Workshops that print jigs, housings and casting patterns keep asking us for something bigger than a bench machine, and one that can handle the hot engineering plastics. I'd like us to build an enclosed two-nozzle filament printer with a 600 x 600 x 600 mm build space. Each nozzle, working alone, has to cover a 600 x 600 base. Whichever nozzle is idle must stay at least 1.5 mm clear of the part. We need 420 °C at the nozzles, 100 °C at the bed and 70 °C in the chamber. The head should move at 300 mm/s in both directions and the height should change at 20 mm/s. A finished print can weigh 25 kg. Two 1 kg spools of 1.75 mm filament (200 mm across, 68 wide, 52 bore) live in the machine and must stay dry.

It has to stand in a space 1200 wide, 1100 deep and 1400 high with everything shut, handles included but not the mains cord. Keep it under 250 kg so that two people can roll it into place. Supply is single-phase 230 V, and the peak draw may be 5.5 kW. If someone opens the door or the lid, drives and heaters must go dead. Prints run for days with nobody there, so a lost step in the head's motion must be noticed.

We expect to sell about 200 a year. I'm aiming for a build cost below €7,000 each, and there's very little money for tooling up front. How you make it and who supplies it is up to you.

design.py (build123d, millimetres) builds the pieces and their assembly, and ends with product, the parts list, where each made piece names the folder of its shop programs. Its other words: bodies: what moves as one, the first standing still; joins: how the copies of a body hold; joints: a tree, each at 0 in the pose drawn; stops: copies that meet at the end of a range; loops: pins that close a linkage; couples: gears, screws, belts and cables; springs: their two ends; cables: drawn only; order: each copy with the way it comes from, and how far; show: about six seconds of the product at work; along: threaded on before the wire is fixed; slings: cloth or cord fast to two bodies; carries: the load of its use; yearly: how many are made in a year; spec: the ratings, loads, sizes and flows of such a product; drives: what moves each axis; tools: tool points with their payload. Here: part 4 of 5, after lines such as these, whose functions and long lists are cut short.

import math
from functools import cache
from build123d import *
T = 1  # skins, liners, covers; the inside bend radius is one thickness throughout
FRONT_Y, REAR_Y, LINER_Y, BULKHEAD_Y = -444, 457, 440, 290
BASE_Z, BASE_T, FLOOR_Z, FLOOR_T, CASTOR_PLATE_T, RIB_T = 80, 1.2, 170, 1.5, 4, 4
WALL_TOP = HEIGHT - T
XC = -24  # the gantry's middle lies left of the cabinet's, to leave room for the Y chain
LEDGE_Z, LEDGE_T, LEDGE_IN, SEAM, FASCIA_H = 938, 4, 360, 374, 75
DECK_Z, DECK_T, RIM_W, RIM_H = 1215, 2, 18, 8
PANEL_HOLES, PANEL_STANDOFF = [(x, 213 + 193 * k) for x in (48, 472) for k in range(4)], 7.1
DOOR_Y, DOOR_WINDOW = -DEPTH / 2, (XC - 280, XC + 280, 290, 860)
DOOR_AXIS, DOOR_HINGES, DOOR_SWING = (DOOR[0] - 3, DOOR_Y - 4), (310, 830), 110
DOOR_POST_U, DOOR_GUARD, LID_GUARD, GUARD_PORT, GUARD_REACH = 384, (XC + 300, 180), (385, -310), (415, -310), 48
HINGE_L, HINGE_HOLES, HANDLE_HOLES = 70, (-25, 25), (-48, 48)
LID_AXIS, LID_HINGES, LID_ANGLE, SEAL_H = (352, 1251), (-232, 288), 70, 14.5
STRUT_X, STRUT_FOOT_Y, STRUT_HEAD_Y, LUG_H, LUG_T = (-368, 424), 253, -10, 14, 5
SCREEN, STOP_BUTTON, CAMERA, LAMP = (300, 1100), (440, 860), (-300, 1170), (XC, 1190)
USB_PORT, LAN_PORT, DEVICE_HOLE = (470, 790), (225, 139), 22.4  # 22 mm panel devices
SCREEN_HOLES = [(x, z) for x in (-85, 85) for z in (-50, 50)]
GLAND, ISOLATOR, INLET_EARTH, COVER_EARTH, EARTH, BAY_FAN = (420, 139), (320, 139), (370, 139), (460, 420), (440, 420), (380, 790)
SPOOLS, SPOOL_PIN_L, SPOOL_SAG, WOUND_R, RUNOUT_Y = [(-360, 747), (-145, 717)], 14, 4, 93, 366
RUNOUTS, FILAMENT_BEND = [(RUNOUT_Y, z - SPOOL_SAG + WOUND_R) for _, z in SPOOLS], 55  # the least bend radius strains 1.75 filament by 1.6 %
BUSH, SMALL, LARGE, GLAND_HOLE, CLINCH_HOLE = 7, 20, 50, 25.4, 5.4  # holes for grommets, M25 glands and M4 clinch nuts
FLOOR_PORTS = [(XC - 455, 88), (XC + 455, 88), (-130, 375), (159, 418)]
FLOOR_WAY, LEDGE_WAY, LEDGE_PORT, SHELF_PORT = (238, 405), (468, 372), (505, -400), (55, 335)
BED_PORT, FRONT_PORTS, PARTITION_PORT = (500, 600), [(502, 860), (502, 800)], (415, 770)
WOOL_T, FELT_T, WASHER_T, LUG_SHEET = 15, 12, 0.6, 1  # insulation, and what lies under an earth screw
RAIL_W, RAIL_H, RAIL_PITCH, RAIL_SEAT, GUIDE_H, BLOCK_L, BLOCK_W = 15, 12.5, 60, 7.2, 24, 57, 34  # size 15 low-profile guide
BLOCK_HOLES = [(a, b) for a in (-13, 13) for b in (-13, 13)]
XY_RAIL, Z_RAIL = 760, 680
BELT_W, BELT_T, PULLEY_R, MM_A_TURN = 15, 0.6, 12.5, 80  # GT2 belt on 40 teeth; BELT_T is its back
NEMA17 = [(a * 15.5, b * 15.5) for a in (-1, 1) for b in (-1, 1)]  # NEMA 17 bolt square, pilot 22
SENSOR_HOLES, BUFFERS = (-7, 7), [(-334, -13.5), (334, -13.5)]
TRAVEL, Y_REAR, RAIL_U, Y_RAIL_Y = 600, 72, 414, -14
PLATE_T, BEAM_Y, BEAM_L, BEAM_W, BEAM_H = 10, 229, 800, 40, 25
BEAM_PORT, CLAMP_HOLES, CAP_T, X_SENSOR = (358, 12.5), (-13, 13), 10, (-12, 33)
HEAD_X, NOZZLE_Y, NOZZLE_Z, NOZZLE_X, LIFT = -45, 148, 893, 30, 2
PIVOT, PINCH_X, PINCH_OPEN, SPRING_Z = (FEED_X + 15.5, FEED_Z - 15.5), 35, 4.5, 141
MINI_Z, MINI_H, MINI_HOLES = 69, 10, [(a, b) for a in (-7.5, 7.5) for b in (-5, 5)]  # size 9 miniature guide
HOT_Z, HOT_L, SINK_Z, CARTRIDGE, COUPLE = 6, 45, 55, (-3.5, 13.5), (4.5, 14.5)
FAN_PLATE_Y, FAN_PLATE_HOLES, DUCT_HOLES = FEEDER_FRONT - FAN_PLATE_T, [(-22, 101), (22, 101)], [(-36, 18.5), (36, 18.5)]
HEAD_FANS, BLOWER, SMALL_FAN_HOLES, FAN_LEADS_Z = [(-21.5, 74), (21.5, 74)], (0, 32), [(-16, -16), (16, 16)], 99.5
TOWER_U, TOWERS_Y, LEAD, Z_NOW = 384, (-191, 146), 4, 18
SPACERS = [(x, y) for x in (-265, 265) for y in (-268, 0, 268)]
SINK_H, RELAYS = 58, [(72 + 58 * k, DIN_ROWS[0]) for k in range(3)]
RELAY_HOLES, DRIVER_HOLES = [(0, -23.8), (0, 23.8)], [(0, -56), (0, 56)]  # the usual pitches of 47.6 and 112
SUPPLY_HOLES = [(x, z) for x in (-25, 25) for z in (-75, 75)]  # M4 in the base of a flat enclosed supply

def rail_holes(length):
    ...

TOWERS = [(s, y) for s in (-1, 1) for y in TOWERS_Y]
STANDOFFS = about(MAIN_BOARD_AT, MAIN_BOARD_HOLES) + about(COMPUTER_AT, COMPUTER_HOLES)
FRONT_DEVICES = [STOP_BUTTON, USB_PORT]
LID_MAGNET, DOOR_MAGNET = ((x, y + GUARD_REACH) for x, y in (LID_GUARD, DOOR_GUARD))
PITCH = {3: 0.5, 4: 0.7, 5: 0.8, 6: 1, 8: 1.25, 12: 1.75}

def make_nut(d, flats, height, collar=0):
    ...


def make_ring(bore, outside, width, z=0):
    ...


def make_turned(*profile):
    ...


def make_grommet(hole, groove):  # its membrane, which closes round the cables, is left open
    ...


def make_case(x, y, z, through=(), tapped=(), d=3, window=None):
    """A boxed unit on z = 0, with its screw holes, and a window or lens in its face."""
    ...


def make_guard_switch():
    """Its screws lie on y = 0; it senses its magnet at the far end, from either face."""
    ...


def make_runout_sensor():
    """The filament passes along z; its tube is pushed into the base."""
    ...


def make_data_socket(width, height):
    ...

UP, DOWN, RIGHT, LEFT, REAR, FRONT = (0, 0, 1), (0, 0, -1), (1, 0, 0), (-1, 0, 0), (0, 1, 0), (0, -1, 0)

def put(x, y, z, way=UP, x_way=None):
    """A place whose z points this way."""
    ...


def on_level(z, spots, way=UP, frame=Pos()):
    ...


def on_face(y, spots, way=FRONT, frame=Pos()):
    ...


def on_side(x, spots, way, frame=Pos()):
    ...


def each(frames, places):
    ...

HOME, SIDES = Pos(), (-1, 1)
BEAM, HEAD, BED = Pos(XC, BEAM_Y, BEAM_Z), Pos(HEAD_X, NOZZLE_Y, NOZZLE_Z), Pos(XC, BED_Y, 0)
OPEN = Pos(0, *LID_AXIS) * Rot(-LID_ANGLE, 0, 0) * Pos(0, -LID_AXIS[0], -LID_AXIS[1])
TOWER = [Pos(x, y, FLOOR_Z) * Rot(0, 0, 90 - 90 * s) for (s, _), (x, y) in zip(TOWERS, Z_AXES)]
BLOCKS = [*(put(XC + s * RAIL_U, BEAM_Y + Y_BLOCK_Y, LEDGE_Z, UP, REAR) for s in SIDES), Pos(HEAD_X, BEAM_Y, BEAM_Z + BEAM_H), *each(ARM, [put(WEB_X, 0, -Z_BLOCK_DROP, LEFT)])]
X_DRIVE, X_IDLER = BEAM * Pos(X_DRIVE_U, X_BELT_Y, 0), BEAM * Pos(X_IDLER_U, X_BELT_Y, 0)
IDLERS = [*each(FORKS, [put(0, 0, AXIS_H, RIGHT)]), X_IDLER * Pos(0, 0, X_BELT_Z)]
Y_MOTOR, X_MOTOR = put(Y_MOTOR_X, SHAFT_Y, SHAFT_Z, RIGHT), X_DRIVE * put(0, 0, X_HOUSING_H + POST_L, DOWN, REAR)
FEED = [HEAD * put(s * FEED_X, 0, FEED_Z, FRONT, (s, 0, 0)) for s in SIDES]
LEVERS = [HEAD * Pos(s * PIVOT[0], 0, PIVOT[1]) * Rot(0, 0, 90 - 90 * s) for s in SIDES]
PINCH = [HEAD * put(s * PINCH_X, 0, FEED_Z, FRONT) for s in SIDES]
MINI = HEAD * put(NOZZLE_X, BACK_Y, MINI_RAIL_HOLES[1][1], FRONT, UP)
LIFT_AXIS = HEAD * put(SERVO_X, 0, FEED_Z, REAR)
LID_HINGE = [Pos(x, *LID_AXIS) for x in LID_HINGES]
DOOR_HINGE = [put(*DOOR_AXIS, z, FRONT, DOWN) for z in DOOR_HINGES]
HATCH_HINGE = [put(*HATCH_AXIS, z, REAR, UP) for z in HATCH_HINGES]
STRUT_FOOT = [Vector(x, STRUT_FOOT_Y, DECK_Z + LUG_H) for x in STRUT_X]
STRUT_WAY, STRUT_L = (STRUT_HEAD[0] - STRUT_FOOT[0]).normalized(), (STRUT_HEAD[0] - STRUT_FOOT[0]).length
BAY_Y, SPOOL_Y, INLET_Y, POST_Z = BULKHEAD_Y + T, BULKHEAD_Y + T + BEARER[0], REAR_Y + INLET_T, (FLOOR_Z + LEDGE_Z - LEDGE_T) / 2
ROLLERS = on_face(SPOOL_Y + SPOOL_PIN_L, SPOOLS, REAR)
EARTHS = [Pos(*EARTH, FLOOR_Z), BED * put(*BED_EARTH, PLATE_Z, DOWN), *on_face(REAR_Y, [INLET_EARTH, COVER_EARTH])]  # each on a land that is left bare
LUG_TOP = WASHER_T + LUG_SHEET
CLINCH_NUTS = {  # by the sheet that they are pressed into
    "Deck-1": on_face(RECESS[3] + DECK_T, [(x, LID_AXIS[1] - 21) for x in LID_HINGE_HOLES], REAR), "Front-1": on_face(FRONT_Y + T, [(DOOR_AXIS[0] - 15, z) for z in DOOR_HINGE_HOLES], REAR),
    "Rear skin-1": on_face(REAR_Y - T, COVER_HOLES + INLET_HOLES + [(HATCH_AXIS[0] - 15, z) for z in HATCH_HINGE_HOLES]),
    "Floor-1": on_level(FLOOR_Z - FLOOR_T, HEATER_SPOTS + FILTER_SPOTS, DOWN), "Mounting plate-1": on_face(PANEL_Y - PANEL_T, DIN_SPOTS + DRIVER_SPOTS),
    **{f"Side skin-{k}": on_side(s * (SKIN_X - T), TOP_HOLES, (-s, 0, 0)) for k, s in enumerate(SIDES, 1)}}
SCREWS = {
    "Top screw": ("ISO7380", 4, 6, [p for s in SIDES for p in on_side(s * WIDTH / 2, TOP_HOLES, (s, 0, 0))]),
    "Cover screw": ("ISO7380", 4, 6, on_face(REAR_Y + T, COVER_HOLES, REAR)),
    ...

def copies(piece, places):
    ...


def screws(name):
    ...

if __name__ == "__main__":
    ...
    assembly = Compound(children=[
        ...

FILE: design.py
        *copies(make_turned((26, 0), (100, 0), (100, 3), (92, 3), (92, 65), (100, 65), (100, 68), (26, 68)), on_face(RUNOUT_Y - 34, [(x, z - SPOOL_SAG) for x, z in SPOOLS], REAR)),  # Spool
        *copies(make_turned((0, -12), (4, -12), (4, 0), (7, 0), (7, 3), (5, 3), (5, 79), (7, 79), (7, 82), (0, 82)), ROLLERS),  # Spool axle
        *copies(make_turned((5.05, 3.1), (25, 3.1), (25, 5.5), (26 - SPOOL_SAG, 5.5), (26 - SPOOL_SAG, 76.5), (25, 76.5), (25, 78.9), (5.05, 78.9)), ROLLERS),  # Spool roller
        *copies(make_runout_sensor(), [put(0, y, z, LEFT, REAR) for y, z in RUNOUTS]),  # Runout sensor
        *copies(make_guard_switch(), [put(DOOR_GUARD[0], FRONT_Y + T, DOOR_GUARD[1], REAR, LEFT), put(*LID_GUARD, DECK_Z)]),  # Guard switch
        *copies(make_case(26, 13, 12, (), tuple((a, 0) for a in SENSOR_HOLES)), [OPEN * put(*LID_MAGNET, WALL_TOP, DOWN), *on_face(DOOR_Y + T, [DOOR_MAGNET], REAR)]),  # Guard magnet
        put(SCREEN[0], FRONT_Y, SCREEN[1], FRONT) * make_case(190, 125, 14, (), tuple(SCREEN_HOLES), 3, (155, 88)),  # Touch screen-1
        put(CAMERA[0], FRONT_Y + T, CAMERA[1], REAR) * make_case(36, 30, 22, (), ((-12, 0), (12, 0)), 3, (10, 10)),  # Camera-1
        put(LAMP[0], FRONT_Y + T, LAMP[1], REAR) * make_case(400, 20, 12, (), ((-190, 0), (190, 0)), 3, (360, 12)),  # Lamp-1
        put(STOP_BUTTON[0], FRONT_Y, STOP_BUTTON[1], FRONT) * make_turned((0, -35), (11, -35), (11, 0), (15, 0), (15, 8), (20, 10), (20, 17), (14, 21), (0, 22)),  # Stop button-1
        put(ISOLATOR[0], INLET_Y, ISOLATOR[1], REAR) * make_turned((0, -50), (11, -50), (11, 0), (24, 0), (24, 4), (15, 5), (13, 18), (0, 18)),  # Main switch-1
        put(USB_PORT[0], FRONT_Y, USB_PORT[1], FRONT) * make_data_socket(13, 5.5),  # USB socket-1
        put(LAN_PORT[0], INLET_Y, LAN_PORT[1], REAR) * make_data_socket(12, 11),  # Network socket-1
        *copies(make_nut(22, 27, 5), on_face(FRONT_Y + T, FRONT_DEVICES, REAR) + on_face(REAR_Y, [ISOLATOR, LAN_PORT])),  # Panel nut
        *copies(make_turned((7, -10), (12.5, -10), (12.5, 0), (16, 0), (16, 5), (14.5, 6), (14.5, 18), (10, 23), (7, 23)), on_face(INLET_Y, [GLAND], REAR) + on_face(BAY_Y, [BED_PORT], REAR)),  # Cable gland
        *copies(make_nut(25, 30, 5), on_face(REAR_Y, [GLAND]) + on_face(BULKHEAD_Y, [BED_PORT])),  # Gland nut
        *copies(make_ring(5.3, 10, WASHER_T), EARTHS),  # Toothed washer
        *copies(make_ring(5.3, 11, LUG_SHEET, WASHER_T), EARTHS),  # Earth lug
        *copies(make_turned((0, 0), (2.5, 0), (2.5, 9.4), (1.9, 10), (0, 10)), on_face(INLET_Y, [INLET_EARTH]) + on_face(REAR_Y + T, [COVER_EARTH])),  # Earth stud
        *copies(make_nut(5, 8, 4.7, 1.5), each(EARTHS[2:], [Pos(0, 0, LUG_TOP)])),  # Stud nut
        put(*EARTH, FLOOR_Z - FLOOR_T, DOWN) * make_nut(5, 9, 4),  # Earth nut-1
        *copies(make_grommet(SMALL, FLOOR_T), on_level(FLOOR_Z - FLOOR_T / 2, FLOOR_PORTS) + on_face(BULKHEAD_Y + T / 2, FRONT_PORTS, REAR) + on_side(T / 2, [PARTITION_PORT], RIGHT)),  # Small grommet
        Pos(*FLOOR_WAY, FLOOR_Z - FLOOR_T / 2) * make_grommet(LARGE, FLOOR_T),  # Large grommet-1
        *copies(make_grommet(SMALL, LEDGE_T), on_level(LEDGE_Z - LEDGE_T / 2, [LEDGE_PORT, SHELF_PORT])),  # Ledge grommet
        Pos(*LEDGE_WAY, LEDGE_Z - LEDGE_T / 2) * make_grommet(LARGE, LEDGE_T),  # Loom grommet-1
        *copies(make_turned((2.7, -5.5), (BUSH / 2 + 0.2, -5.5), (BUSH / 2 + 0.2, 0), (4.8, 0), (4.8, 1), (2.7, 1)), on_level(BEAM_H, [(s * BEAM_PORT[0], BEAM_PORT[1]) for s in SIDES], UP, BEAM) + on_face(FAN_PLATE_Y, [(0, FAN_LEADS_Z)], FRONT, HEAD) + on_level(DECK_Z, [GUARD_PORT])),  # Cable bush
        *screws("Top screw"),  # Top screw
        *screws("Cover screw"),  # Cover screw
        *screws("Inlet screw"),  # Inlet screw
        *screws("Bay fan screw"),  # Bay fan screw
        *screws("Switch screw"),  # Switch screw
        *screws("Magnet screw"),  # Magnet screw
        *screws("Fascia screw"),  # Fascia screw
        *screws("Hinge screw"),  # Hinge screw
        *screws("Lid screw"),  # Lid screw
        *screws("Door screw"),  # Door screw
        *screws("Hatch screw"),  # Hatch screw
        *screws("Screen screw"),  # Screen screw
        *screws("Front screw"),  # Front screw
        *screws("Heater screw"),  # Heater screw
        *screws("Filter screw"),  # Filter screw
        *screws("Earth screw"),  # Earth screw
        *screws("Panel screw"),  # Panel screw
        *screws("Unit screw"),  # Unit screw
        *screws("Supply screw"),  # Supply screw
        *screws("Relay screw"),  # Relay screw
        *screws("Board screw"),  # Board screw
        *screws("Runout screw"),  # Runout screw
        *screws("Trough screw"),  # Trough screw
        *screws("Y rail screw"),  # Y rail screw
        *screws("X rail screw"),  # X rail screw
        *screws("Z rail screw"),  # Z rail screw
        *screws("Foot screw"),  # Foot screw
        *screws("Steady screw"),  # Steady screw
        *screws("Arm screw"),  # Arm screw
        *screws("Nut screw"),  # Nut screw
        *screws("Carrier screw"),  # Carrier screw
        *screws("Saddle screw"),  # Saddle screw
        *screws("Sheet guide screw"),  # Sheet guide screw
        *screws("Bed screw"),  # Bed screw
        *screws("Z motor set screw"),  # Z motor set screw
        *screws("Z screw set screw"),  # Z screw set screw
        *screws("Coupling set screw"),  # Coupling set screw
        *screws("Pulley set screw"),  # Pulley set screw
        *screws("Y motor screw"),  # Y motor screw
        *screws("Y bracket screw"),  # Y bracket screw
        *screws("Housing screw"),  # Housing screw
        *screws("Fork screw"),  # Fork screw
        *screws("Y jack screw"),  # Y jack screw
        *screws("Y idler axle"),  # Y idler axle
        *screws("Y block screw"),  # Y block screw
        *screws("Beam screw"),  # Beam screw
        *screws("Clamp screw"),  # Clamp screw
        *screws("Sensor screw"),  # Sensor screw
        *screws("X housing screw"),  # X housing screw
        *screws("X motor screw"),  # X motor screw
        *screws("Guard screw"),  # Guard screw
        *screws("X idler axle"),  # X idler axle
        *screws("Jack block screw"),  # Jack block screw
        *screws("X jack screw"),  # X jack screw
        *screws("Tray screw"),  # Tray screw
        *screws("Link screw"),  # Link screw
        *screws("Chain screw"),  # Chain screw
        *screws("X block screw"),  # X block screw
        *screws("Back plate screw"),  # Back plate screw
        *screws("Grip screw"),  # Grip screw
        *screws("Mast screw"),  # Mast screw
        *screws("Loom screw"),  # Loom screw
        *screws("Head board screw"),  # Head board screw
        *screws("Box screw"),  # Box screw
        *screws("Probe screw"),  # Probe screw
        *screws("Lift rail screw"),  # Lift rail screw
        *screws("Holder screw"),  # Holder screw
        *screws("Lift block screw"),  # Lift block screw
        *screws("Brace screw"),  # Brace screw
        *screws("Feeder screw"),  # Feeder screw
        *screws("Feed motor screw"),  # Feed motor screw
        *screws("Wheel set screw"),  # Wheel set screw
        *screws("Spring screw"),  # Spring screw
        *screws("Cam set screw"),  # Cam set screw
        *screws("Yoke screw"),  # Yoke screw
        *screws("Spring peg"),  # Spring peg
        *screws("Servo screw"),  # Servo screw
        *screws("Servo holder screw"),  # Servo holder screw
        *screws("Neck set screw"),  # Neck set screw
        *screws("Sink set screw"),  # Sink set screw
        *screws("Block set screw"),  # Block set screw
        *screws("Fan screw"),  # Fan screw
        *screws("Duct screw"),  # Duct screw
        *screws("Fan plate screw"),  # Fan plate screw
        *screws("Shroud screw"),  # Shroud screw
    ])


# ================================================================ product
WHITE, PALE, BLACK = "#e9e6d8 paint", "#cfd0ca paint", "#1b1b1d paint"  # powder coats; the outer sheets' edges are brushed round before folding, which is not drawn
ANODISED = "black anodised"
SHEET, STEEL, ALLOY = "steel DC01", "mild steel S235", "aluminium 6061-T6"


def made(name, material, finish, **more):
    return {name: {"folder": name.lower().replace(" ", "_"), "material": material, "finish": finish, **more}}


def bought(name, what, material=None, finish=None, grams=None, **more):
    given = {"material": material, "finish": finish, "grams": grams}
    return {name: {"bought": what, **{key: value for key, value in given.items() if value}, **more}}


def thread(male, d, start, end, pitch=None):
    return {"male": male, "d": d, "pitch": pitch or PITCH[d], "from": list(start), "to": list(end)}


def tapped(d, spots, z0, z1):
    return [thread(False, d, (*p, z0), (*p, z1)) for p in spots]


def male(d, z0, z1, pitch=None):
    return [thread(True, d, (0, 0, z0), (0, 0, z1), pitch)]


GUIDE = "linear guide size 15, rail with sealed ball block"
MINI_GUIDE = "miniature linear guide size 9, rail with block"
X_STEPPER = "closed-loop stepper motor NEMA 23, 2 N m, 4 A, 1000-line encoder with index, class H"
Y_STEPPER = X_STEPPER + ", shaft at both ends"
Z_STEPPER = "stepper motor NEMA 17, 0.45 N m, 1.5 A, with spring-applied brake 24 V"
FEED_STEPPER = "stepper motor NEMA 17, 0.28 N m, 1.2 A, class H"
BALL_SCREW = "ball screw 1204 x 683 with flanged nut, ends machined"
SMALL_BEARING, IDLER = "flanged ball bearing F688ZZ 8 x 16 x 5", "toothed idler GT2, 40 teeth, 15 wide, on two ball bearings"
GAS_SPRING, SERVO = "gas spring 15/6, 120 N, 358 long, end-damped, with eye ends", "micro servo 5 V, 0.3 N m, metal gears, to 85 C"
ROLLER, WOOL, FELT = "spool roller 44 x 76 on two ball bearings, stud M8", "#c9b877 plastic", "#d9d9d4 plastic"
SEAT = HOT_Z + HOT_L

PIECES = {
    **made("Base", SHEET, WHITE), **made("Side skin", SHEET, WHITE), **made("Floor", SHEET, PALE), **made("Left liner", SHEET, PALE), **made("Right liner", SHEET, PALE),
    **made("Rear liner", SHEET, PALE), **made("Front", SHEET, WHITE), **made("Rear skin", SHEET, WHITE), **made("Bulkhead", SHEET, PALE), **made("Partition", SHEET, PALE),
    **made("Mounting plate", "galvanised steel DX51D", "zinc steel"), **made("Spool pin", STEEL, PALE), **made("Upright", STEEL, PALE), **made("Left ledge", STEEL, PALE), **made("Right ledge", STEEL, PALE),
    **made("Left fascia", SHEET, PALE), **made("Right fascia", SHEET, PALE), **made("Shelf", STEEL, PALE), **made("Top", SHEET, WHITE), **made("Deck", SHEET, WHITE),
    **made("Rim", STEEL, WHITE), **made("Strut lug", STEEL, WHITE), **made("Lid", SHEET, WHITE), **made("Lid pane", "PC", "clear"), **made("Door", SHEET, WHITE),
    **made("Door pane", "PC", "clear"), **made("Rear cover", SHEET, WHITE), **made("Dryer hatch", SHEET, WHITE), **made("Inlet plate", SHEET, WHITE),
    **made("Castor plate", STEEL, WHITE), **made("Floor rib", STEEL, PALE), **made("Wall post", STEEL, PALE), **made("Lid lug", STEEL, WHITE), **made("Sheet guide", ALLOY, ANODISED),
    **made("Screw foot", ALLOY, ANODISED), **made("Screw steady", ALLOY, ANODISED), **made("Bed arm", ALLOY, ANODISED), **made("Carrier", STEEL, BLACK), **made("Bearer", STEEL, BLACK),
    **made("Bed spacer", "stainless steel 303", "stainless steel"), **made("Bed plate", ALLOY, "aluminium"), **made("Build sheet", "spring steel", "#8d8a7c paint"),
    **made("Y motor bracket", STEEL, BLACK), **made("Shaft housing", ALLOY, ANODISED), **made("Idler fork", ALLOY, ANODISED),
    **made("Stub shaft", "stainless steel 303", "stainless steel"), **made("Left cross shaft", "stainless steel 303", "stainless steel"), **made("Right cross shaft", "stainless steel 303", "stainless steel"),
    **made("Beam", STEEL, "zinc steel"), **made("Left end plate", ALLOY, ANODISED), **made("Right end plate", ALLOY, ANODISED), **made("Belt clamp", ALLOY, ANODISED),
    **made("Clamp cap", ALLOY, ANODISED), **made("X housing", ALLOY, ANODISED), **made("Post", ALLOY, "aluminium"), **made("Idler guard", ALLOY, ANODISED),
    **made("Chain tray", "aluminium 5052-H32", ANODISED), **made("Chain bracket", SHEET, BLACK), **made("Chain mast", "aluminium 5052-H32", ANODISED),
    **made("Carriage", ALLOY, ANODISED), **made("Back plate", ALLOY, ANODISED), **made("Belt grip", ALLOY, ANODISED), **made("Feeder body", ALLOY, ANODISED),
    **made("Feed wheel", "stainless steel 420", "stainless steel"), **made("Pinch lever", ALLOY, ANODISED), **made("Pinch spring", "stainless steel 304", "stainless steel"),
    **made("Fixed holder", ALLOY, ANODISED), **made("Lift holder", ALLOY, ANODISED), **made("Lift yoke", "stainless steel 304", "stainless steel"), **made("Eccentric", "brass C360", "brass"),
    **made("Heat sink", ALLOY, "aluminium"), **made("Heat break", "stainless steel 304", "stainless steel", threads=male(6, SEAT - 1.5, SEAT - 8)), **made("Hot end brace", "stainless steel 304", "stainless steel"),
    **made("Heat block", "copper", "nickel", threads=tapped(6, [(0, 0)], SEAT, SEAT - 10) + tapped(6, [(0, 0)], HOT_Z, HOT_Z + 10)),  # chromium copper, which stays hard at 420 C
    **made("Nozzle", "stainless steel 420", "stainless steel", threads=male(6, HOT_Z + 1.5, HOT_Z + 8)),
    **made("Fan plate", "stainless steel 304", "stainless steel"), **made("Shroud", "PA12", "#6f7276 plastic"), **made("Air duct", ALLOY, ANODISED),
    **made("Servo holder", "PA12", "#1e1e20 plastic"), **made("Board box", "PA12", "#2a2b2e plastic"), **made("Head board", "FR4", "green"), **made("Main board", "FR4", "green"),
    **made("Chain trough", SHEET, BLACK), **made("Jack block", ALLOY, ANODISED), **made("Lift spring", "stainless steel 304", "stainless steel"),
    **made("Top insulation", "felt", FELT), **made("Front insulation", "felt", FELT), **made("Button insulation", "felt", FELT),
    **made("Bay insulation", "felt", FELT), **made("Partition insulation", "felt", FELT), **made("Shelf insulation", "felt", FELT),
    **bought("Side insulation", "mineral wool board 15, cut to size", "felt", WOOL, 1100), **bought("Rear insulation", "mineral wool board 12, cut to size", "felt", WOOL, 220),
    **bought("Block jacket", "ceramic fibre jacket 2.5 for a heater block 22 x 25, to 1000 C", "felt", "#e6e4dc plastic", 3),
    **bought("Castor", "levelling castor 60, 250 kg, stem M12", "aluminium", "#d8d5c8 paint", 650, threads=male(12, BASE_Z, BASE_Z + 18)), **bought("Castor nut", "ISO4032 M12"),
    **bought("Lid seal", "hollow self-adhesive sponge seal 11 x 14.5, 30 N a metre when squeezed by 1.5, joined to a ring", "rubber EPDM", "black rubber", 150),
    **bought("Door seal", "magnetic door gasket 14 x 17, joined to a frame", "rubber EPDM", "black rubber", 400), **bought("Hatch seal", "magnetic door gasket 14 x 17, joined to a frame", "rubber EPDM", "black rubber", 320),
    **bought("Lid hinge base", "lid hinge 70, opens 70 degrees", "steel", WHITE, 50),
    **bought("Lid hinge leaf", "lid hinge 70, opens 70 degrees", "steel", WHITE, 60, threads=tapped(4, [(a, -20) for a in HINGE_HOLES], -6, -0.8)),
    **bought("Door hinge base", "door hinge 70, opens 110 degrees", "steel", BLACK, 80),
    **bought("Door hinge leaf", "door hinge 70, opens 110 degrees", "steel", BLACK, 110, threads=tapped(4, [(a, 36) for a in HINGE_HOLES], -4, 1)),
    **bought("Gas spring", GAS_SPRING, "steel", BLACK, 110), **bought("Gas spring rod", GAS_SPRING, "steel", "chrome", 35), **bought("Gas spring eye", GAS_SPRING, "steel", "zinc steel", 14),
    **bought("Strut pin", "shoulder screw 6 x 6, M5", "steel", "zinc steel", 4, threads=male(5, 0, -LUG_T)),
    **bought("Spacer screw", "shoulder screw 6 x 10, M5", "steel", "blackened steel", 6, threads=male(5, 0, -9.5)),
    **bought("Wave washer", "stacked wave washer 6.6 x 9.5, 9 high when free, 50 N at 6", "stainless steel 304", "stainless steel", 0.4),
    **bought("Handle", "bridge handle of plastic with brass inserts, holes 96", "PA6-GF30", "black plastic", 25, threads=tapped(4, [(a, 0) for a in HANDLE_HOLES], 0, 8)),
    **bought("Clinch nut", "CLINCH M4"), **bought("Plate standoff", "STANDOFF M5x20"), **bought("Rail pin", "ISO2338 4x8"), **bought("Sheet pin", "ISO2338 4x12"),
    **bought("Rail", GUIDE, "steel", "stainless steel", 900), **bought("Z rail", GUIDE, "steel", "stainless steel", 800),
    **bought("Guide block", GUIDE, "steel", "stainless steel", 150, threads=tapped(4, BLOCK_HOLES, GUIDE_H, GUIDE_H - 6)),
    **bought("Lift rail", MINI_GUIDE, "steel", "stainless steel", 21),
    **bought("Lift block", MINI_GUIDE, "steel", "stainless steel", 16, threads=tapped(3, [(b, a) for a, b in MINI_HOLES], MINI_H, MINI_H - 3)),
    **bought("Thrust bearing", "BEARING 608"), **bought("Thrust bearing inner", "BEARING 608"), **bought("Pinch bearing", "BEARING 623"), **bought("Pinch bearing inner", "BEARING 623"),
    **bought("Flanged bearing", SMALL_BEARING, "steel", "steel", 3), **bought("Flanged bearing inner", SMALL_BEARING, "steel", "steel", 1.4),
    **bought("Z motor", Z_STEPPER, "steel", BLACK, 560, threads=tapped(3, NEMA17, 0, -4.5)), **bought("Z motor shaft", Z_STEPPER, "steel", "steel", 7),
    **bought("Feed motor", FEED_STEPPER, "steel", BLACK, 215, threads=tapped(3, NEMA17, 0, -4.5)), **bought("Feed motor shaft", FEED_STEPPER, "steel", "steel", 7),
    **bought("X motor", X_STEPPER, "steel", BLACK, 1200), **bought("X motor shaft", X_STEPPER, "steel", "steel", 36),
    **bought("Y motor", Y_STEPPER, "steel", BLACK, 1200), **bought("Y motor shaft", Y_STEPPER, "steel", "steel", 52),
    **bought("Coupling", "jaw coupling 25 x 30, bores 8", "aluminium", "#4a4a48 paint", 32, threads=[thread(False, 4, (12.5, 0, z), (4, 0, z)) for z in (-7.5, 7.5)]),
    **bought("Z coupling", "jaw coupling 20 x 30, bores 5 and 8", "aluminium", "aluminium", 20, threads=[thread(False, 4, (10, 0, z), (r, 0, z)) for z, r in ((-7.5, 2.5), (7.5, 4))]),
    **bought("Ball screw", BALL_SCREW, "steel", "steel", 520), **bought("Ball nut", BALL_SCREW, "steel", "steel", 120),
    **bought("Pulley", "timing pulley GT2, 40 teeth, 15 wide, bore 8", "aluminium", ANODISED, 26, threads=[thread(False, 4, (10, 0, 12.5), (4, 0, 12.5))]),
    **bought("Idler", IDLER, "aluminium", ANODISED, 19), **bought("Idler core", IDLER, "steel", "steel", 12), **bought("Idler washer", "shim washer 5.3 x 10 x 1.5", "steel", "steel", 0.7), **bought("Idler nut", "ISO7040 M5"),

    **bought("X belt", "timing belt GT2, 15 wide, glass cord, 1900 long", "rubber EPDM", "black rubber", 38), **bought("Y belt", "timing belt GT2, 15 wide, glass cord, 1738 long", "rubber EPDM", "black rubber", 35),
    # the chains' links are stiff, and turn on their pivots
    **bought("X chain", "cable chain 40 x 20, radius 84, with end brackets", "PA6", "#2b2c2f plastic", 210, flexible=True),
    **bought("Y chain", "cable chain 45 x 20, radius 70, with end brackets", "PA6", "#1f2023 plastic", 200, flexible=True),
    **bought("Chain nut", "ISO4032 M3"), **bought("Bumper", "FOOT 10x3"), **bought("Buffer", "rubber buffer 10 x 10, stud M4 x 5", "rubber EPDM", "black rubber", 2.5, threads=male(4, 0, -5)),
    **bought("Limit sensor", "miniature photoelectric limit sensor 24 V, NPN, distance settable 5 to 100, to 85 C", "PBT-GF30", "#3f9fd8 plastic", 5),
    **bought("Guard switch", "coded magnetic safety switch, closes within 7 of its magnet, 24 V 0.5 A, to 85 C", "PBT-GF30", "black plastic", 25, threads=tapped(3, [(a, 0) for a in SENSOR_HOLES], 0, 7)),
    **bought("Guard magnet", "coded magnet for a safety switch", "PBT-GF30", "black plastic", 12, threads=tapped(3, [(a, 0) for a in SENSOR_HOLES], 0, 7)),
    **bought("Bed heater", "silicone heating mat 230 V 2400 W with thermostat and thermal fuse", "silicone", "#b5452c plastic", 800),
    **bought("Bed insulation", "glass fibre mat 10, self-adhesive", "felt", "#d9d9d4 plastic", 450), **bought("Magnetic mat", "flexible magnet sheet 1, self-adhesive, to 120 C", "rubber", "black rubber", 1300),
    **bought("Board spacer", "spacer 6 x 3.2 x 6", "PA6", "white plastic"), **bought("Standoff", "STANDOFF M3x10"),
    **bought("Lever pivot", "shoulder screw 4 x 11, M3", "steel", "stainless steel", 2.4, threads=male(3, 0, -10)), **bought("Pinch pin", "ISO2338 3x10"), **bought("Cam pin", "ISO2338 4x10"),
    **bought("Tube fitting", "push fitting M6 for tube 6", "brass", "nickel", 9, threads=male(6, 0, -4)),
    **bought("Servo", SERVO, "aluminium", "#c22a4a paint", 17), **bought("Servo spline", SERVO, "steel", "steel", 1),
    **bought("Cartridge heater", "cartridge heater 6 x 40, 24 V 80 W", "stainless steel 304", "stainless steel", 6), **bought("Thermocouple", "thermocouple type K, 3 x 15", "stainless steel 304", "stainless steel"),
    **bought("Probe", "inductive bed probe 24 V, range 5, to 100 C", "PBT-GF30", "black plastic", 22),
    **bought("Sink fan", "fan 40 x 10, 24 V 2 W, to 90 C", "PBT-GF30", "black plastic", 14), **bought("Blower", "blower 40 x 10, 24 V 2 W, to 90 C", "PBT-GF30", "black plastic", 14),
    **bought("Bay fan", "fan 120 x 25, 24 V 4 W", "PBT-GF30", "black plastic", 150),
    **bought("Top-hat rail", "top-hat rail 35 x 7.5, 430 long", "steel", "zinc steel", 140),
    **bought("Breaker", "residual-current circuit breaker 2-pole 230 V 32 A 30 mA, with rail clip", "PA6-GF30 V0", "#d8d8d4 plastic", 230),
    **bought("Contactor", "contactor 2-pole 230 V 32 A, coil 24 V, with rail clip", "PA6-GF30 V0", "#55585c plastic", 360),
    **bought("Fuse block", "five-way fuse block 230 V with fuses 6, 4, 16, 10 and 2 A, a comb busbar 63 A across the inputs of the last four, with rail clip", "PA6-GF30 V0", "#d8d8d4 plastic", 280),
    **bought("Terminal strip", "seven three-level terminals for live, neutral and earth, 230 V 32 A, neutrals and earths bridged, with rail clip", "PA6-GF30 V0", "#9a9c9e plastic", 170),
    **bought("Earth bar", "earth terminal block, twelve ways, with rail clip", "PA6-GF30 V0", "#8fb02c plastic", 110),
    **bought("Relay", "solid-state relay 230 V 25 A, input 3 to 32 V, with thermal pad", "PBT-GF30 V0", "black plastic", 120),
    **bought("Relay sink", "finned heat sink for a solid-state relay, 2 K/W, with rail clip", "aluminium", "aluminium", 250, threads=tapped(4, RELAY_HOLES, SINK_H, SINK_H - 6)),
    **bought("Logic supply", "power supply 230 V to 24 V 600 W", "aluminium", "aluminium", 950, threads=tapped(4, SUPPLY_HOLES, 0, 4)),
    **bought("Drive supply", "power supply 230 V to 48 V 350 W", "aluminium", "aluminium", 760, threads=tapped(4, SUPPLY_HOLES, 0, 4)),
    **bought("Driver", "closed-loop stepper driver 48 V 6 A", "aluminium", BLACK, 280), **bought("Computer", "single-board computer 5 V 3 A", "FR4", "#1f6b3a plastic", 55),
    **bought("Air filter", "recirculating HEPA and carbon filter with fan 24 V 5 W, to 90 C", "PC", "#3a3b3e plastic", 650),
    **bought("Chamber heater", "guarded PTC fan heater 230 V 1000 W with thermostat and thermal fuse", "steel", "#55585c paint", 950),
    **bought("Dryer heater", "guarded PTC fan heater 230 V 300 W with thermostat and thermal fuse", "steel", "#55585c paint", 750),
    **bought("Thermistor", "surface temperature sensor, NTC 100k", "aluminium", "aluminium", 1), **bought("Air sensor", "self-adhesive air temperature sensor, NTC 100k", "PBT-GF30", "black plastic", 6),
    **bought("Spool", "filament spool 200 x 68, 1 kg of 1.75", "ABS", "#e8e8e4 plastic", 1250, prop=True), **bought("Runout sensor", "filament runout sensor 5 V, to 85 C", "PC", "black plastic", 12, threads=tapped(3, [(-12, 0), (12, 0)], 0, 7)),
    **bought("Spool roller", ROLLER, "PA6-GF30", "black plastic", 90), **bought("Spool axle", ROLLER, "steel", "zinc steel", 60, threads=male(8, 0, -12)),
    **bought("Touch screen", "touch screen 7 inch, 5 V 4 W", "PC-ABS", "black plastic", 380, threads=tapped(3, SCREEN_HOLES, 0, 7)),
    **bought("Camera", "USB camera 5 V, to 85 C", "PC", "black plastic", 25, threads=tapped(3, [(-12, 0), (12, 0)], 0, 7)),
    **bought("Lamp", "strip light 24 V 6 W, to 85 C", "aluminium", "aluminium", 120, threads=tapped(3, [(-190, 0), (190, 0)], 0, 7)),
    **bought("Stop button", "emergency stop button 22 mm, 2 NC, 24 V 3 A, to 85 C", "PA6", "#c8201c plastic", 45, threads=male(22, 0, -12, 1)),
    **bought("USB socket", "panel socket USB A, 22 mm, with lead, to 85 C", "PA6", "black plastic", 20, threads=male(22, 0, -12, 1)),
    **bought("Network socket", "panel socket RJ45, 22 mm, with lead", "PA6", "black plastic", 20, threads=male(22, 0, -12, 1)),
    **bought("Main switch", "rotary main switch 22 mm, 2-pole 230 V 32 A", "PA6", "#c8201c plastic", 70, threads=male(22, 0, -12, 1)),
    **bought("Panel nut", "lock nut M22 x 1", "PA6", "black plastic", threads=[thread(False, 22, (0, 0, 0), (0, 0, 5), 1)]),
    **bought("Cable gland", "cable gland M25", "PA6", "black plastic", threads=male(25, 0, -10, 1.5)),
    **bought("Gland nut", "lock nut M25 x 1.5", "PA6", "black plastic", threads=[thread(False, 25, (0, 0, 0), (0, 0, 5), 1.5)]),
    **bought("Earth nut", "hexagon weld nut M5", "steel", "steel", threads=tapped(5, [(0, 0)], 0, 4)), **bought("Earth stud", "STUD M5x10"), **bought("Stud nut", "ISO7040 M5"),
    **bought("Earth lug", "ring terminal M5", "copper", "tin"), **bought("Cable saddle", "cable saddle, channel 16 x 7, holes 26", "PA6-GF30", "black plastic", 3),
    **bought("Toothed washer", "serrated lock washer 5.3 x 10", "steel", "zinc steel", 0.3),
    **bought("Loom clamp", "clamp for two cables, 8 and 6, screw M4", "PA6-GF30", "#2b2c2f plastic", 6),
    **bought("Small grommet", "grommet for hole 20 in sheet to 1.5", "rubber EPDM", "black rubber"), **bought("Large grommet", "grommet for hole 50 in sheet to 1.5", "rubber EPDM", "black rubber"),
    **bought("Ledge grommet", "grommet for hole 20 in plate 4", "rubber EPDM", "black rubber"), **bought("Loom grommet", "grommet for hole 50 in plate 4", "rubber EPDM", "black rubber"),
    **bought("Cable bush", "push-in grommet for hole 7", "silicone", "black rubber"),
}
for name, (standard, d, length, _) in SCREWS.items():
    bright = "rail" in name or name in ("Fascia screw", "Hinge screw", "Lid screw", "Front screw")
    PIECES |= bought(name, f"{standard} {'' if standard == 'TAPPING' else 'M'}{d}x{length}", finish="zinc steel" if bright else None)
PIECES |= bought("Spring screw", "self-locking set screw M8 x 8 with nylon patch", "steel", "blackened steel", threads=male(8, 0, -8))


def the(name, first=None, last=None):
    """Names of copies, first to last; with no number, the only one, or every screw of that kind."""
    numbers = range(first, (last or first) + 1) if first else range(1, len(SCREWS[name][3]) + 1 if name in SCREWS else 2)
    return [f"{name}-{k}" for k in numbers]


def all_of(*names):
    return [copy for name in names for copy in the(name)]


def nth(k, *names):
    return [f"{name}-{k}" for name in names]


def share(k, count, name):
    """The k-th set of so many copies."""
    return the(name, (k - 1) * count + 1, k * count)


def clinched(sheet):
    before = sum(len(CLINCH_NUTS[name]) for name in list(CLINCH_NUTS)[:list(CLINCH_NUTS).index(sheet)])
    return the("Clinch nut", before + 1, before + len(CLINCH_NUTS[sheet]))


def guide(k):
    return the("Guide block", k)


def hot_end(k):
    return nth(k, "Heat sink", "Heat break", "Heat block", "Block jacket", "Nozzle", "Cartridge heater", "Thermocouple", "Hot end brace", "Neck set screw", "Sink set screw") + share(k, 2, "Block set screw") + share(k, 4, "Brace screw")


def spot(place):
    return [round(v, 3) for v in (place.position if isinstance(place, Location) else place)]


def way_of(place, way=UP):
    return [round(v, 6) + 0 for v in (place * Pos(*way)).position - place.position]


BOTH, FOUR = (1, 2), (1, 2, 3, 4)
BODIES = {
    "cabinet": ["Base-1"],
    "beam": guide(1) + guide(2) + the("Rail", 3) + the("Bumper", 1, 4) + the("Belt clamp", 1, 2) + the("Clamp cap", 1, 2) + the("Limit sensor", 1, 2) + the("Sensor screw", 1, 4)
    + the("Post", 1, 4) + the("Cable bush", 1, 2) + the("Flanged bearing", 5, 6) + the("Idler core", 3) + the("Chain screw", 3, 6) + the("Chain nut", 1, 2) + the("Buffer", 1, 2)
    + all_of("Beam", "Left end plate", "Right end plate", "X housing", "X motor", "Idler guard", "Idler washer", "Idler nut", "X belt", "Chain tray", "Chain bracket", "X chain",
             "X rail screw", "Y block screw", "Beam screw", "Clamp screw", "X housing screw", "X motor screw", "Guard screw", "X idler axle", "Tray screw", "Link screw",
             "Jack block", "Jack block screw", "X jack screw"),
    "head": guide(3) + hot_end(1) + the("Post", 5, 7) + the("Cable bush", 3) + the("Board spacer", 1, 4) + the("Chain screw", 7, 8) + all_of("Holder screw", "Cam pin", "Lift spring", "Spring peg", "Loom clamp", "Loom screw")
    + [copy for k in BOTH for copy in nth(k, "Feed motor", "Lever pivot", "Pinch spring", "Tube fitting", "Sink fan")]
    + all_of("Carriage", "Back plate", "Belt grip", "Chain mast", "Board box", "Head board", "Feeder body", "Fixed holder", "Lift rail", "Servo", "Servo holder", "Probe", "Fan plate",
             "Blower", "Air duct", "Shroud", "X block screw", "Back plate screw", "Grip screw", "Mast screw", "Head board screw", "Box screw", "Probe screw", "Lift rail screw",
             "Feeder screw", "Feed motor screw", "Spring screw", "Servo screw", "Servo holder screw", "Fan screw", "Duct screw", "Fan plate screw", "Shroud screw"),
    "bed": [copy for k in FOUR for copy in guide(3 + k) + nth(k, "Ball nut", "Bed arm", "Bearer")] + nth(2, "Toothed washer", "Earth lug", "Earth screw") + the("Sheet guide", 1, 2) + the("Sheet pin", 1, 2)
    + [copy for name in ("Bed spacer", "Spacer screw", "Wave washer") for copy in the(name, 1, len(SPACERS))]
    + all_of("Carrier", "Bed plate", "Bed heater", "Bed insulation", "Thermistor", "Magnetic mat", "Build sheet", "Cable saddle", "Arm screw", "Nut screw", "Carrier screw", "Bed screw",
             "Saddle screw", "Sheet guide screw"),
    "Y shaft": all_of("Y motor shaft", "Left cross shaft", "Right cross shaft") + the("Coupling", 1, 4) + the("Stub shaft", 1, 2) + the("Pulley", 1, 2)
    + the("Flanged bearing inner", 1, 4) + the("Coupling set screw", 1, 8) + the("Pulley set screw", 1, 2),
    "X shaft": the("X motor shaft") + the("Coupling", 5) + nth(3, "Stub shaft", "Pulley", "Pulley set screw") + the("Flanged bearing inner", 5, 6) + the("Coupling set screw", 9, 10),
    **{f"idler {k}": the("Idler", k) for k in (1, 2, 3)},
    **{f"Z screw {k}": nth(k, "Ball screw", "Z motor shaft", "Z coupling", "Thrust bearing inner", "Z motor set screw", "Z screw set screw") + the("Flanged bearing inner", 6 + k) for k in FOUR},
    **{f"feed wheel {k}": nth(k, "Feed motor shaft", "Feed wheel", "Wheel set screw") for k in BOTH},
    **{f"lever {k}": nth(k, "Pinch lever", "Pinch pin", "Pinch bearing inner") for k in BOTH},
    **{f"roller {k}": the("Pinch bearing", k) for k in BOTH},
    "cam": all_of("Servo spline", "Eccentric", "Cam set screw"),
    "right hot end": all_of("Lift block", "Lift holder", "Lift yoke", "Yoke screw", "Lift block screw") + hot_end(2),
    "lid": all_of("Lid", "Lid pane", "Lid seal", "Handle", "Lid screw", "Guard magnet") + the("Magnet screw", 1, 2) + the("Rim", 2) + the("Lid lug", 1, 2) + the("Strut pin", 3, 4) + the("Lid hinge leaf", 1, 2),
    **{f"strut {k}": nth(k, "Gas spring", "Gas spring eye") for k in BOTH},
    **{f"strut rod {k}": the("Gas spring rod", k) + the("Gas spring eye", 2 + k) for k in BOTH},
    "door": all_of("Door", "Door pane", "Door seal", "Door screw") + nth(2, "Handle", "Guard magnet") + the("Magnet screw", 3, 4) + the("Door hinge leaf", 1, 2),
    "hatch": all_of("Dryer hatch", "Hatch seal", "Hatch screw") + the("Handle", 3) + the("Door hinge leaf", 3, 4),
    **{f"spool {k}": nth(k, "Spool roller", "Spool") for k in BOTH},
}


def joined(how, names, *others):
    return [[name, other, how] for name in names for other in others]


SKINS, LINERS, LEDGES = the("Side skin", 1, 2), all_of("Left liner", "Right liner"), all_of("Left ledge", "Right ledge")
JOINS = [
    *joined("weld", SKINS, "Base-1", "Floor-1", "Front-1", "Rear skin-1"), *joined("weld", the("Castor plate", 1, 4) + all_of("Front", "Rear skin"), "Base-1"),
    *([f"Castor nut-{k}", f"Castor plate-{k}", "weld"] for k in FOUR), *joined("weld", the("Floor rib", 1, 8), "Floor-1"), *joined("weld", the("Floor"), "Earth nut-1", *the("Wall post", 1, 4)),
    *joined("weld", the("Wall post", 1, 2), "Front-1"), *joined("weld", the("Wall post", 3, 4), "Bulkhead-1", "Shelf-1"), *([f"Spool pin-{k}", f"Wall post-{k + 2}", "weld"] for k in BOTH),
    *joined("weld", LINERS, "Floor-1", "Front-1", "Bulkhead-1", "Rear liner-1"), *joined("weld", the("Upright", 1, 4) + all_of("Bulkhead", "Partition"), "Floor-1"),
    *joined("weld", all_of("Partition", "Shelf"), "Bulkhead-1"), *joined("weld", LEDGES, "Shelf-1", "Front-1"),
    *joined("weld", the("Upright", 1, 2) + nth(1, "Left liner", "Wall post"), "Left ledge-1"), *joined("weld", the("Upright", 3, 4) + ["Right liner-1", "Wall post-2"], "Right ledge-1"),
    *joined("weld", all_of("Top", "Rim") + the("Strut lug", 1, 2), "Deck-1"), *joined("weld", the("Rim", 2) + the("Lid lug", 1, 2), "Lid-1"), *joined("weld", the("Bearer", 1, 4), "Carrier-1"),
    ["Side insulation-1", "Left liner-1", "glue"], ["Side insulation-2", "Right liner-1", "glue"], ["Rear insulation-1", "Rear liner-1", "glue"],
    ["Bay insulation-1", "Bulkhead-1", "glue"], ["Partition insulation-1", "Partition-1", "glue"], ["Shelf insulation-1", "Shelf-1", "glue"], ["Top insulation-1", "Top-1", "glue"],
    *joined("glue", all_of("Front insulation", "Button insulation"), "Front-1"), ["Hatch seal-1", "Dryer hatch-1", "glue"],
    *joined("clamp", the("Relay sink", 1, 3) + all_of("Fuse block", "Contactor", "Breaker"), "Top-hat rail-1"), *joined("clamp", all_of("Terminal strip", "Earth bar"), "Top-hat rail-2"),
    *joined("press", the("Plate standoff", 1, len(PANEL_HOLES)), "Bulkhead-1"), *joined("press", the("Rail pin", 1, 2), "Left ledge-1"), *joined("press", the("Sheet pin", 1, 2), "Bed plate-1"),
    ["Lid pane-1", "Lid-1", "glue"], ["Lid seal-1", "Rim-2", "glue"], *joined("glue", all_of("Door pane", "Door seal"), "Door-1"),  # the panes lie on a bead of silicone that lets them grow; it is not drawn
    *joined("glue", all_of("Bed heater", "Magnetic mat", "Thermistor"), "Bed plate-1"), ["Bed insulation-1", "Bed heater-1", "glue"], ["Build sheet-1", "Magnetic mat-1", "magnet"],
    ["Air sensor-1", "Left liner-1", "glue"], ["Air sensor-2", "Bulkhead-1", "glue"],
    *joined("glue", the("Bumper", 1, 2), "Left end plate-1"), *joined("glue", the("Bumper", 3, 4), "Right end plate-1"),
    *([nut, sheet, "press"] for sheet in CLINCH_NUTS for nut in clinched(sheet)), *joined("press", the("Standoff", 1, len(STANDOFFS)), "Mounting plate-1"),
    *joined("snap", the("Small grommet", 1, 4) + the("Large grommet"), "Floor-1"), *joined("snap", nth(1, "Ledge grommet", "Loom grommet"), "Right ledge-1"),
    ["Ledge grommet-2", "Shelf-1", "snap"], *joined("snap", the("Small grommet", 5, 6), "Bulkhead-1"), ["Small grommet-7", "Partition-1", "snap"],
    ["Cable bush-4", "Deck-1", "press"], ["Earth stud-2", "Rear cover-1", "press"],
    *joined("press", the("Cable bush", 1, 2), "Beam-1"), ["Cable bush-3", "Fan plate-1", "press"], ["Cam pin-1", "Feeder body-1", "press"], ["Earth stud-1", "Inlet plate-1", "press"],
    ["Flanged bearing-5", "Right end plate-1", "glue"], ["Flanged bearing-6", "X housing-1", "glue"], *joined("glue", the("Flanged bearing inner", 5, 6), "Stub shaft-3"),  # at bearings, glue is retaining compound
]
for k in BOTH:
    JOINS += joined("glue", share(k, 2, "Flanged bearing"), f"Shaft housing-{k}") + joined("glue", share(k, 2, "Flanged bearing inner"), f"Stub shaft-{k}")
    JOINS += joined("press", nth(k, "Pinch lever", "Pinch bearing inner"), f"Pinch pin-{k}") + joined("rests", the("Spool", k), f"Spool roller-{k}")
    JOINS += joined("glue", the("Block jacket", k), f"Heat block-{k}")  # ceramic cement, good for 1000 C
for k in FOUR:
    JOINS += [[f"Thrust bearing-{k}", f"Screw foot-{k}", "glue"], [f"Thrust bearing inner-{k}", f"Ball screw-{k}", "glue"]]
    JOINS += [[f"Flanged bearing inner-{6 + k}", f"Ball screw-{k}", "press"]]  # the outer ring is greased and slides in the steady as the screw grows
    JOINS += joined("press", share(k + 1, 2, "Rail pin"), f"Upright-{k}")


def joint(name, kind, on, moves, at, axis, span=None, **more):
    return {"name": name, "type": kind, "on": on, "moves": moves, "at": spot(at), "axis": list(axis), **({"range": list(span)} if span else {}), **more}


X_RIGHT = XC + TRAVEL / 2 - HEAD_X
JOINTS = [
    joint("Y", "slide", "cabinet", "beam", BLOCKS[1], REAR, (Y_REAR - TRAVEL, Y_REAR)),
    joint("X", "slide", "beam", "head", BLOCKS[2], RIGHT, (X_RIGHT - TRAVEL, X_RIGHT)),
    joint("Z", "slide", "cabinet", "bed", BLOCKS[3], UP, (Z_NOW - TRAVEL - LIFT, Z_NOW)),  # the right nozzle prints lower by LIFT
    joint("Y motor", "hinge", "cabinet", "Y shaft", Y_MOTOR, RIGHT), joint("X motor", "hinge", "beam", "X shaft", X_DRIVE, UP),
    *(joint(f"idler {k}", "hinge", "beam" if k == 3 else "cabinet", f"idler {k}", place, UP if k == 3 else RIGHT) for k, place in enumerate(IDLERS, 1)),
    *(joint(f"Z motor {k}", "hinge", "cabinet", f"Z screw {k}", place, UP) for k, place in enumerate(TOWER, 1)),
    joint("nozzle change", "hinge", "head", "cam", LIFT_AXIS, FRONT, (-90, 90)), joint("nozzle lift", "slide", "head", "right hot end", MINI, UP, (-LIFT, LIFT)),
    joint("lid", "hinge", "cabinet", "lid", LID_HINGE[0], RIGHT, (0, LID_ANGLE), holds_by=["Gas spring-1", "Gas spring rod-1"]),
    joint("door", "hinge", "cabinet", "door", DOOR_HINGE[0], DOWN, (0, DOOR_SWING), holds_by="hand"),  # it swings freely; shut, its magnetic gasket holds it
    joint("hatch", "hinge", "cabinet", "hatch", HATCH_HINGE[0], UP, (0, DOOR_SWING), holds_by="hand"),
    *(joint(f"spool {k}", "hinge", "cabinet", f"spool {k}", place, REAR, holds_by="load") for k, place in enumerate(ROLLERS, 1)),
]
for k, s in zip(BOTH, SIDES):
    JOINTS += [joint(f"feed {k}", "hinge", "head", f"feed wheel {k}", FEED[k - 1], (0, s, 0)), joint(f"pinch {k}", "hinge", "head", f"lever {k}", LEVERS[k - 1], (0, s, 0), (0, PINCH_OPEN)),
               joint(f"roller {k}", "hinge", f"lever {k}", f"roller {k}", PINCH[k - 1], (0, s, 0)),
               joint(f"strut {k}", "hinge", "cabinet", f"strut {k}", STRUT_FOOT[k - 1], RIGHT), joint(f"strut stroke {k}", "slide", f"strut {k}", f"strut rod {k}", STRUT_FOOT[k - 1], STRUT_WAY, (-100, 0))]

PER_MM = 360 / MM_A_TURN
COUPLES = [
    {"follows": "Y motor", "drive": "Y", "ratio": -PER_MM, "between": ["Belt clamp-1", "Pulley-1"], "belt": "Y belt-1"},
    {"follows": "X motor", "drive": "X", "ratio": PER_MM, "between": ["Belt grip-1", "Pulley-3"], "belt": "X belt-1"},
    *({"follows": f"idler {k}", "drive": "Y motor", "between": nth(k, "Idler", "Pulley"), "belt": f"Y belt-{k}"} for k in BOTH),
    {"follows": "idler 3", "drive": "X motor", "between": nth(3, "Idler", "Pulley"), "belt": "X belt-1"},
    *({"follows": f"Z motor {k}", "drive": "Z", "ratio": -360 / LEAD, "between": nth(k, "Ball screw", "Ball nut"), "unit": True} for k in FOUR),
]


# ================================================================ order of assembly
def step(names, way=UP, travel=40, **more):
    return [{"put": [names] if isinstance(names, str) else names, "from": list(way), "travel": travel, **more}]


def steered(names, *moves, **more):
    """Goes in by several straight moves, listed from its place outward."""
    return [{"put": [names] if isinstance(names, str) else names, "path": [[v * length for v in way] for way, length in moves], **more}]


def first(*names):
    return [{"put": list(names)}]


def threaded(*names):
    return [{"put": [name], "in_place": "threaded"} for name in names]


def group(name, *parts):
    return [{"group": name, "steps": [one for part in parts for one in part]}]


def driven(name, names=None, *moves, clear=12, **more):
    """Screws go in along their own axes, from so far clear of their holes; further moves bring them there from outside."""
    ways = {}
    for copy in names or the(name):
        ways.setdefault(tuple(way_of(SCREWS[name][3][int(copy.split("-")[-1]) - 1])), []).append(copy)
    return [one for way, together in ways.items() for one in steered(together, (way, SCREWS[name][2] + clear), *moves, **more)]


def railed(name, names, k, shift, clear=12):
    """A rail's screws; the block is pushed off those that it covers."""
    covered = [copy for copy in names if (SCREWS[name][3][int(copy.split("-")[-1]) - 1].position - BLOCKS[k - 1].position).length < BLOCK_L / 2 + 6]
    return driven(name, [copy for copy in names if copy not in covered], clear=clear) + driven(name, covered, clear=clear, aside={f"Guide block-{k}": list(shift)})


def with_nuts(name, sheet, way, *more):
    """A sheet gets its clinch nuts, and what else is fixed to it on the bench."""
    return group(name, first(sheet), step(clinched(sheet), way, 5), *more)


def bearing(k, way):
    return step(nth(k, "Flanged bearing", "Flanged bearing inner"), way, 10)


def tower_steps(k):
    inward = (-TOWERS[k - 1][0], 0, 0)
    return [
        step(share(k + 1, 2, "Rail pin"), inward, 120), step(the("Z rail", k) + guide(3 + k), inward, 120), railed("Z rail screw", share(k, len(rail_holes(Z_RAIL)), "Z rail screw"), 3 + k, (0, 0, -120), 120),
        group(f"foot {k}", first(f"Screw foot-{k}"), step(nth(k, "Thrust bearing", "Thrust bearing inner"), UP, 12)), step(f"@foot {k}", inward, 100),
        group(f"Z motor {k}", first(*nth(k, "Z motor", "Z motor shaft")), step(f"Z coupling-{k}", UP, 20), driven("Z motor set screw", the("Z motor set screw", k))),
        step(f"@Z motor {k}", DOWN, 130), driven("Foot screw", share(k, 4, "Foot screw"), (inward, 120), clear=50),
        group(f"ball screw {k}", first(*nth(k, "Ball screw", "Ball nut")), bearing(6 + k, UP), step(f"Bed arm-{k}", UP, 200), driven("Nut screw", share(k, 4, "Nut screw"))),
        steered(f"@ball screw {k}", (UP, 27), (inward, 150)), driven("Z screw set screw", the("Z screw set screw", k), clear=120), driven("Arm screw", share(k, 4, "Arm screw"), clear=150),
        steered(f"Screw steady-{k}", (UP, 8), (inward, 150)), driven("Steady screw", share(k, 2, "Steady screw"), clear=150)]


def y_side_steps(k):
    out, shaft_name = (SIDES[k - 1], 0, 0), ("Left cross shaft-1", "Right cross shaft-1")[k - 1]
    return [
        step(the("Rail", k) + guide(k), UP, 320), railed("Y rail screw", share(k, len(rail_holes(XY_RAIL)), "Y rail screw"), k, (0, -120, 0)),
        step(f"Coupling-{k + 1}", out, 20), steered(shaft_name, (out, 16), (UP, 300)), step(f"Coupling-{3 * k - 2}", out, 20),
        group(f"corner {k}", first(f"Shaft housing-{k}"), bearing(2 * k - 1, LEFT), bearing(2 * k, RIGHT), step(f"Pulley-{k}", FRONT), step(f"Stub shaft-{k}", out, 75),
              driven("Pulley set screw", the("Pulley set screw", k))),
        steered(f"@corner {k}", (out, 18), (UP, 320)), driven("Housing screw", share(k, 2, "Housing screw"), (REAR, 100), clear=50), driven("Coupling set screw", share(k, 4, "Coupling set screw")),
        group(f"fork {k}", first(f"Idler fork-{k}"), step(nth(k, "Idler", "Idler core"), UP, 30), driven("Y idler axle", the("Y idler axle", k)), driven("Y jack screw", the("Y jack screw", k), clear=30)),
        step(f"@fork {k}", UP, 320), driven("Fork screw", share(k, 2, "Fork screw"), clear=320)]


def hot_end_steps(k):
    return [
        step(("Fixed holder-1", "Lift holder-1")[k - 1], FRONT, 80), driven(("Holder screw", "Lift block screw")[k - 1], clear=90),
        group(f"hot end {k}", first(f"Heat block-{k}"), step(f"Nozzle-{k}", DOWN, 12), step(f"Heat break-{k}", UP, 12), step(nth(k, "Cartridge heater", "Thermocouple"), UP, 45),
              driven("Block set screw", share(k, 2, "Block set screw")), step(f"Block jacket-{k}", DOWN, 55), step(f"Heat sink-{k}", UP, 20), driven("Sink set screw", the("Sink set screw", k))),
        steered(f"@hot end {k}", (DOWN, 14), (FRONT, 80)), driven("Neck set screw", the("Neck set screw", k)),
        step(f"Hot end brace-{k}", (SIDES[k - 1], 0, 0), 20), driven("Brace screw", share(k, 4, "Brace screw"))]


def lever_steps(k):
    out = (SIDES[k - 1], 0, 0)
    return [
        group(f"lever {k}", first(f"Pinch lever-{k}"), step(nth(k, "Pinch bearing", "Pinch bearing inner"), (-out[0], 0, 0), 15), step(f"Pinch pin-{k}", FRONT, 15)),
        step(f"@lever {k}", FRONT, 25), step(f"Lever pivot-{k}", FRONT, 30), step(f"Pinch spring-{k}", out, 20), driven("Spring screw", the("Spring screw", k))]


def chained(lists):
    return [part for parts in lists for part in parts]


LID_UP, LID_DOWN = way_of(OPEN), way_of(OPEN, DOWN)
ORDER = chained([
    first("Base-1"), step(the("Castor plate", 1, 4)), step(the("Castor nut", 1, 4)), with_nuts("left skin", SKINS[0], RIGHT), step("@left skin", LEFT),
    with_nuts("floor", "Floor-1", DOWN, step(the("Earth nut") + the("Floor rib", 1, 8), DOWN, 10)), step("@floor", RIGHT), with_nuts("right skin", SKINS[1], LEFT), step("@right skin", RIGHT),
    step(LINERS, UP, 1100), with_nuts("front", "Front-1", REAR), step("@front", FRONT),
    group("bulkhead", first("Bulkhead-1"), step(the("Plate standoff", 1, len(PANEL_HOLES)), FRONT, 25)), step("@bulkhead", UP, 1100), step("Partition-1", REAR, 180),
    step(the("Upright", 1, 4) + the("Wall post", 1, 4), UP, 1100), step(the("Spool pin", 1, 2), REAR, 180), step(LEDGES, UP, 350), step("Shelf-1", UP, 350), step("Rear liner-1", REAR),
    with_nuts("rear skin", "Rear skin-1", FRONT), step("@rear skin", REAR),
    step(the("Castor", 1, 4), DOWN), step(the("Side insulation", 1, 2), UP, 1100), step("Rear insulation-1", UP, 320),
    step(the("Small grommet", 1, 4) + the("Ledge grommet", 1, 2) + nth(1, "Large grommet", "Loom grommet"), UP, 12), step(the("Small grommet", 5, 6), REAR, 12), step("Small grommet-7", RIGHT, 12),
    step(the("Rail pin", 1, 2), UP, 320), step("Chain trough-1", UP, 320), driven("Trough screw"), steered("Button insulation-1", (REAR, 60), (LEFT, 250)),
    steered("Cable gland-2", (REAR, 40), (LEFT, 60), (REAR, 150)), steered("Gland nut-2", (FRONT, 40), (LEFT, 200)),
    step("Chamber heater-1", RIGHT, 200), step("Chamber heater-2", LEFT, 200), steered("Dryer heater-1", (UP, 40), (REAR, 150)),
    *(driven("Heater screw", share(k, 2, "Heater screw"), (way, 200), clear=40) for k, way in enumerate((RIGHT, LEFT, REAR), 1)),
    step("Air sensor-1", RIGHT, 200), step("Air sensor-2", REAR, 180), steered(the("Runout sensor", 1, 2), (LEFT, 60), (REAR, 150)), driven("Runout screw"),
    step("Air filter-1", LEFT, 200), driven("Filter screw", clear=220),
    step("Guard switch-1", REAR), driven("Switch screw", the("Switch screw", 1, 2)), step("Limit sensor-4", LEFT, 150), driven("Sensor screw", the("Sensor screw", 7, 8), clear=150),
    *chained(tower_steps(k) for k in FOUR),
    group("carrier", first("Carrier-1"), step(the("Bearer", 1, 2), DOWN), step(the("Bearer", 3, 4), DOWN), step("Cable saddle-1", DOWN), driven("Saddle screw")),
    step("@carrier", UP, 450), driven("Carrier screw"),
    group("bed", first("Bed plate-1"), step("Bed heater-1", DOWN), step(all_of("Bed insulation", "Thermistor") + the("Toothed washer", 2), DOWN), step("Earth lug-2", DOWN),
          driven("Earth screw", the("Earth screw", 2)), step(the("Sheet pin", 1, 2)),
          step(the("Bed spacer", 1, 6), DOWN), driven("Bed screw"), step("Magnetic mat-1"), step("Sheet guide-1", LEFT), step("Sheet guide-2", RIGHT), driven("Sheet guide screw")),
    step("@bed", UP, 420), step(the("Wave washer", 1, 6), DOWN, 50), step(the("Spacer screw", 1, 6), DOWN, 60),
    step("Build sheet-1", UP, 400), step(all_of("Left fascia", "Right fascia"), UP, 400), driven("Fascia screw"),
    group("Y motor", first("Y motor bracket-1"), step(all_of("Y motor", "Y motor shaft"), LEFT), driven("Y motor screw")), step("@Y motor", UP, 320), driven("Y bracket screw"),
    *chained(y_side_steps(k) for k in BOTH), step("Limit sensor-3", FRONT), driven("Sensor screw", the("Sensor screw", 5, 6)),
    group("beam", first("Beam-1"), step(all_of("Left end plate", "Right end plate"), DOWN), driven("Beam screw", clear=30), step(the("Cable bush", 1, 2) + the("Buffer", 1, 2)),
          step(the("Bumper", 1) + the("Bumper", 3), FRONT, 10), step(the("Bumper", 2) + the("Bumper", 4), REAR, 10),
          step(the("Rail", 3) + guide(3)), railed("X rail screw", the("X rail screw"), 3, (120, 0, 0)), step("Chain tray-1", REAR), driven("Tray screw"),
          bearing(5, UP), step("Stub shaft-3"), step("Pulley-3", UP, 70), driven("Pulley set screw", the("Pulley set screw", 3)),
          group("X housing", first("X housing-1"), bearing(6, UP)), step("@X housing", UP, 70), driven("X housing screw"), step("Coupling-5"), step(the("Post", 1, 4)),
          step(all_of("X motor", "X motor shaft")), driven("X motor screw"), driven("Coupling set screw", the("Coupling set screw", 9, 10)),
          step("Idler washer-1"), step(nth(3, "Idler", "Idler core")), step("Idler guard-1"), driven("Guard screw"), driven("X idler axle"), step("Idler nut-1", DOWN, 15),
          group("jack", first("Jack block-1"), driven("X jack screw")), step("@jack"), driven("Jack block screw"), step("Chain bracket-1", RIGHT, 60), driven("Link screw")),
    step("@beam", UP, 320), driven("Y block screw"), step(the("Belt clamp", 1, 2)), threaded("Y belt-1", "Y belt-2"), step(the("Clamp cap", 1, 2)), driven("Clamp screw"),
    step(the("Limit sensor", 1, 2)), driven("Sensor screw", the("Sensor screw", 1, 4)),
    step("Belt grip-1", DOWN, 50), threaded("X belt-1"), step("Carriage-1"), driven("X block screw"), step("Back plate-1", FRONT), driven("Back plate screw"), driven("Grip screw"),
    step("Probe-1", FRONT), driven("Probe screw"), step(all_of("Lift rail", "Lift block"), FRONT), driven("Lift rail screw", the("Lift rail screw", 1) + the("Lift rail screw", 3)),
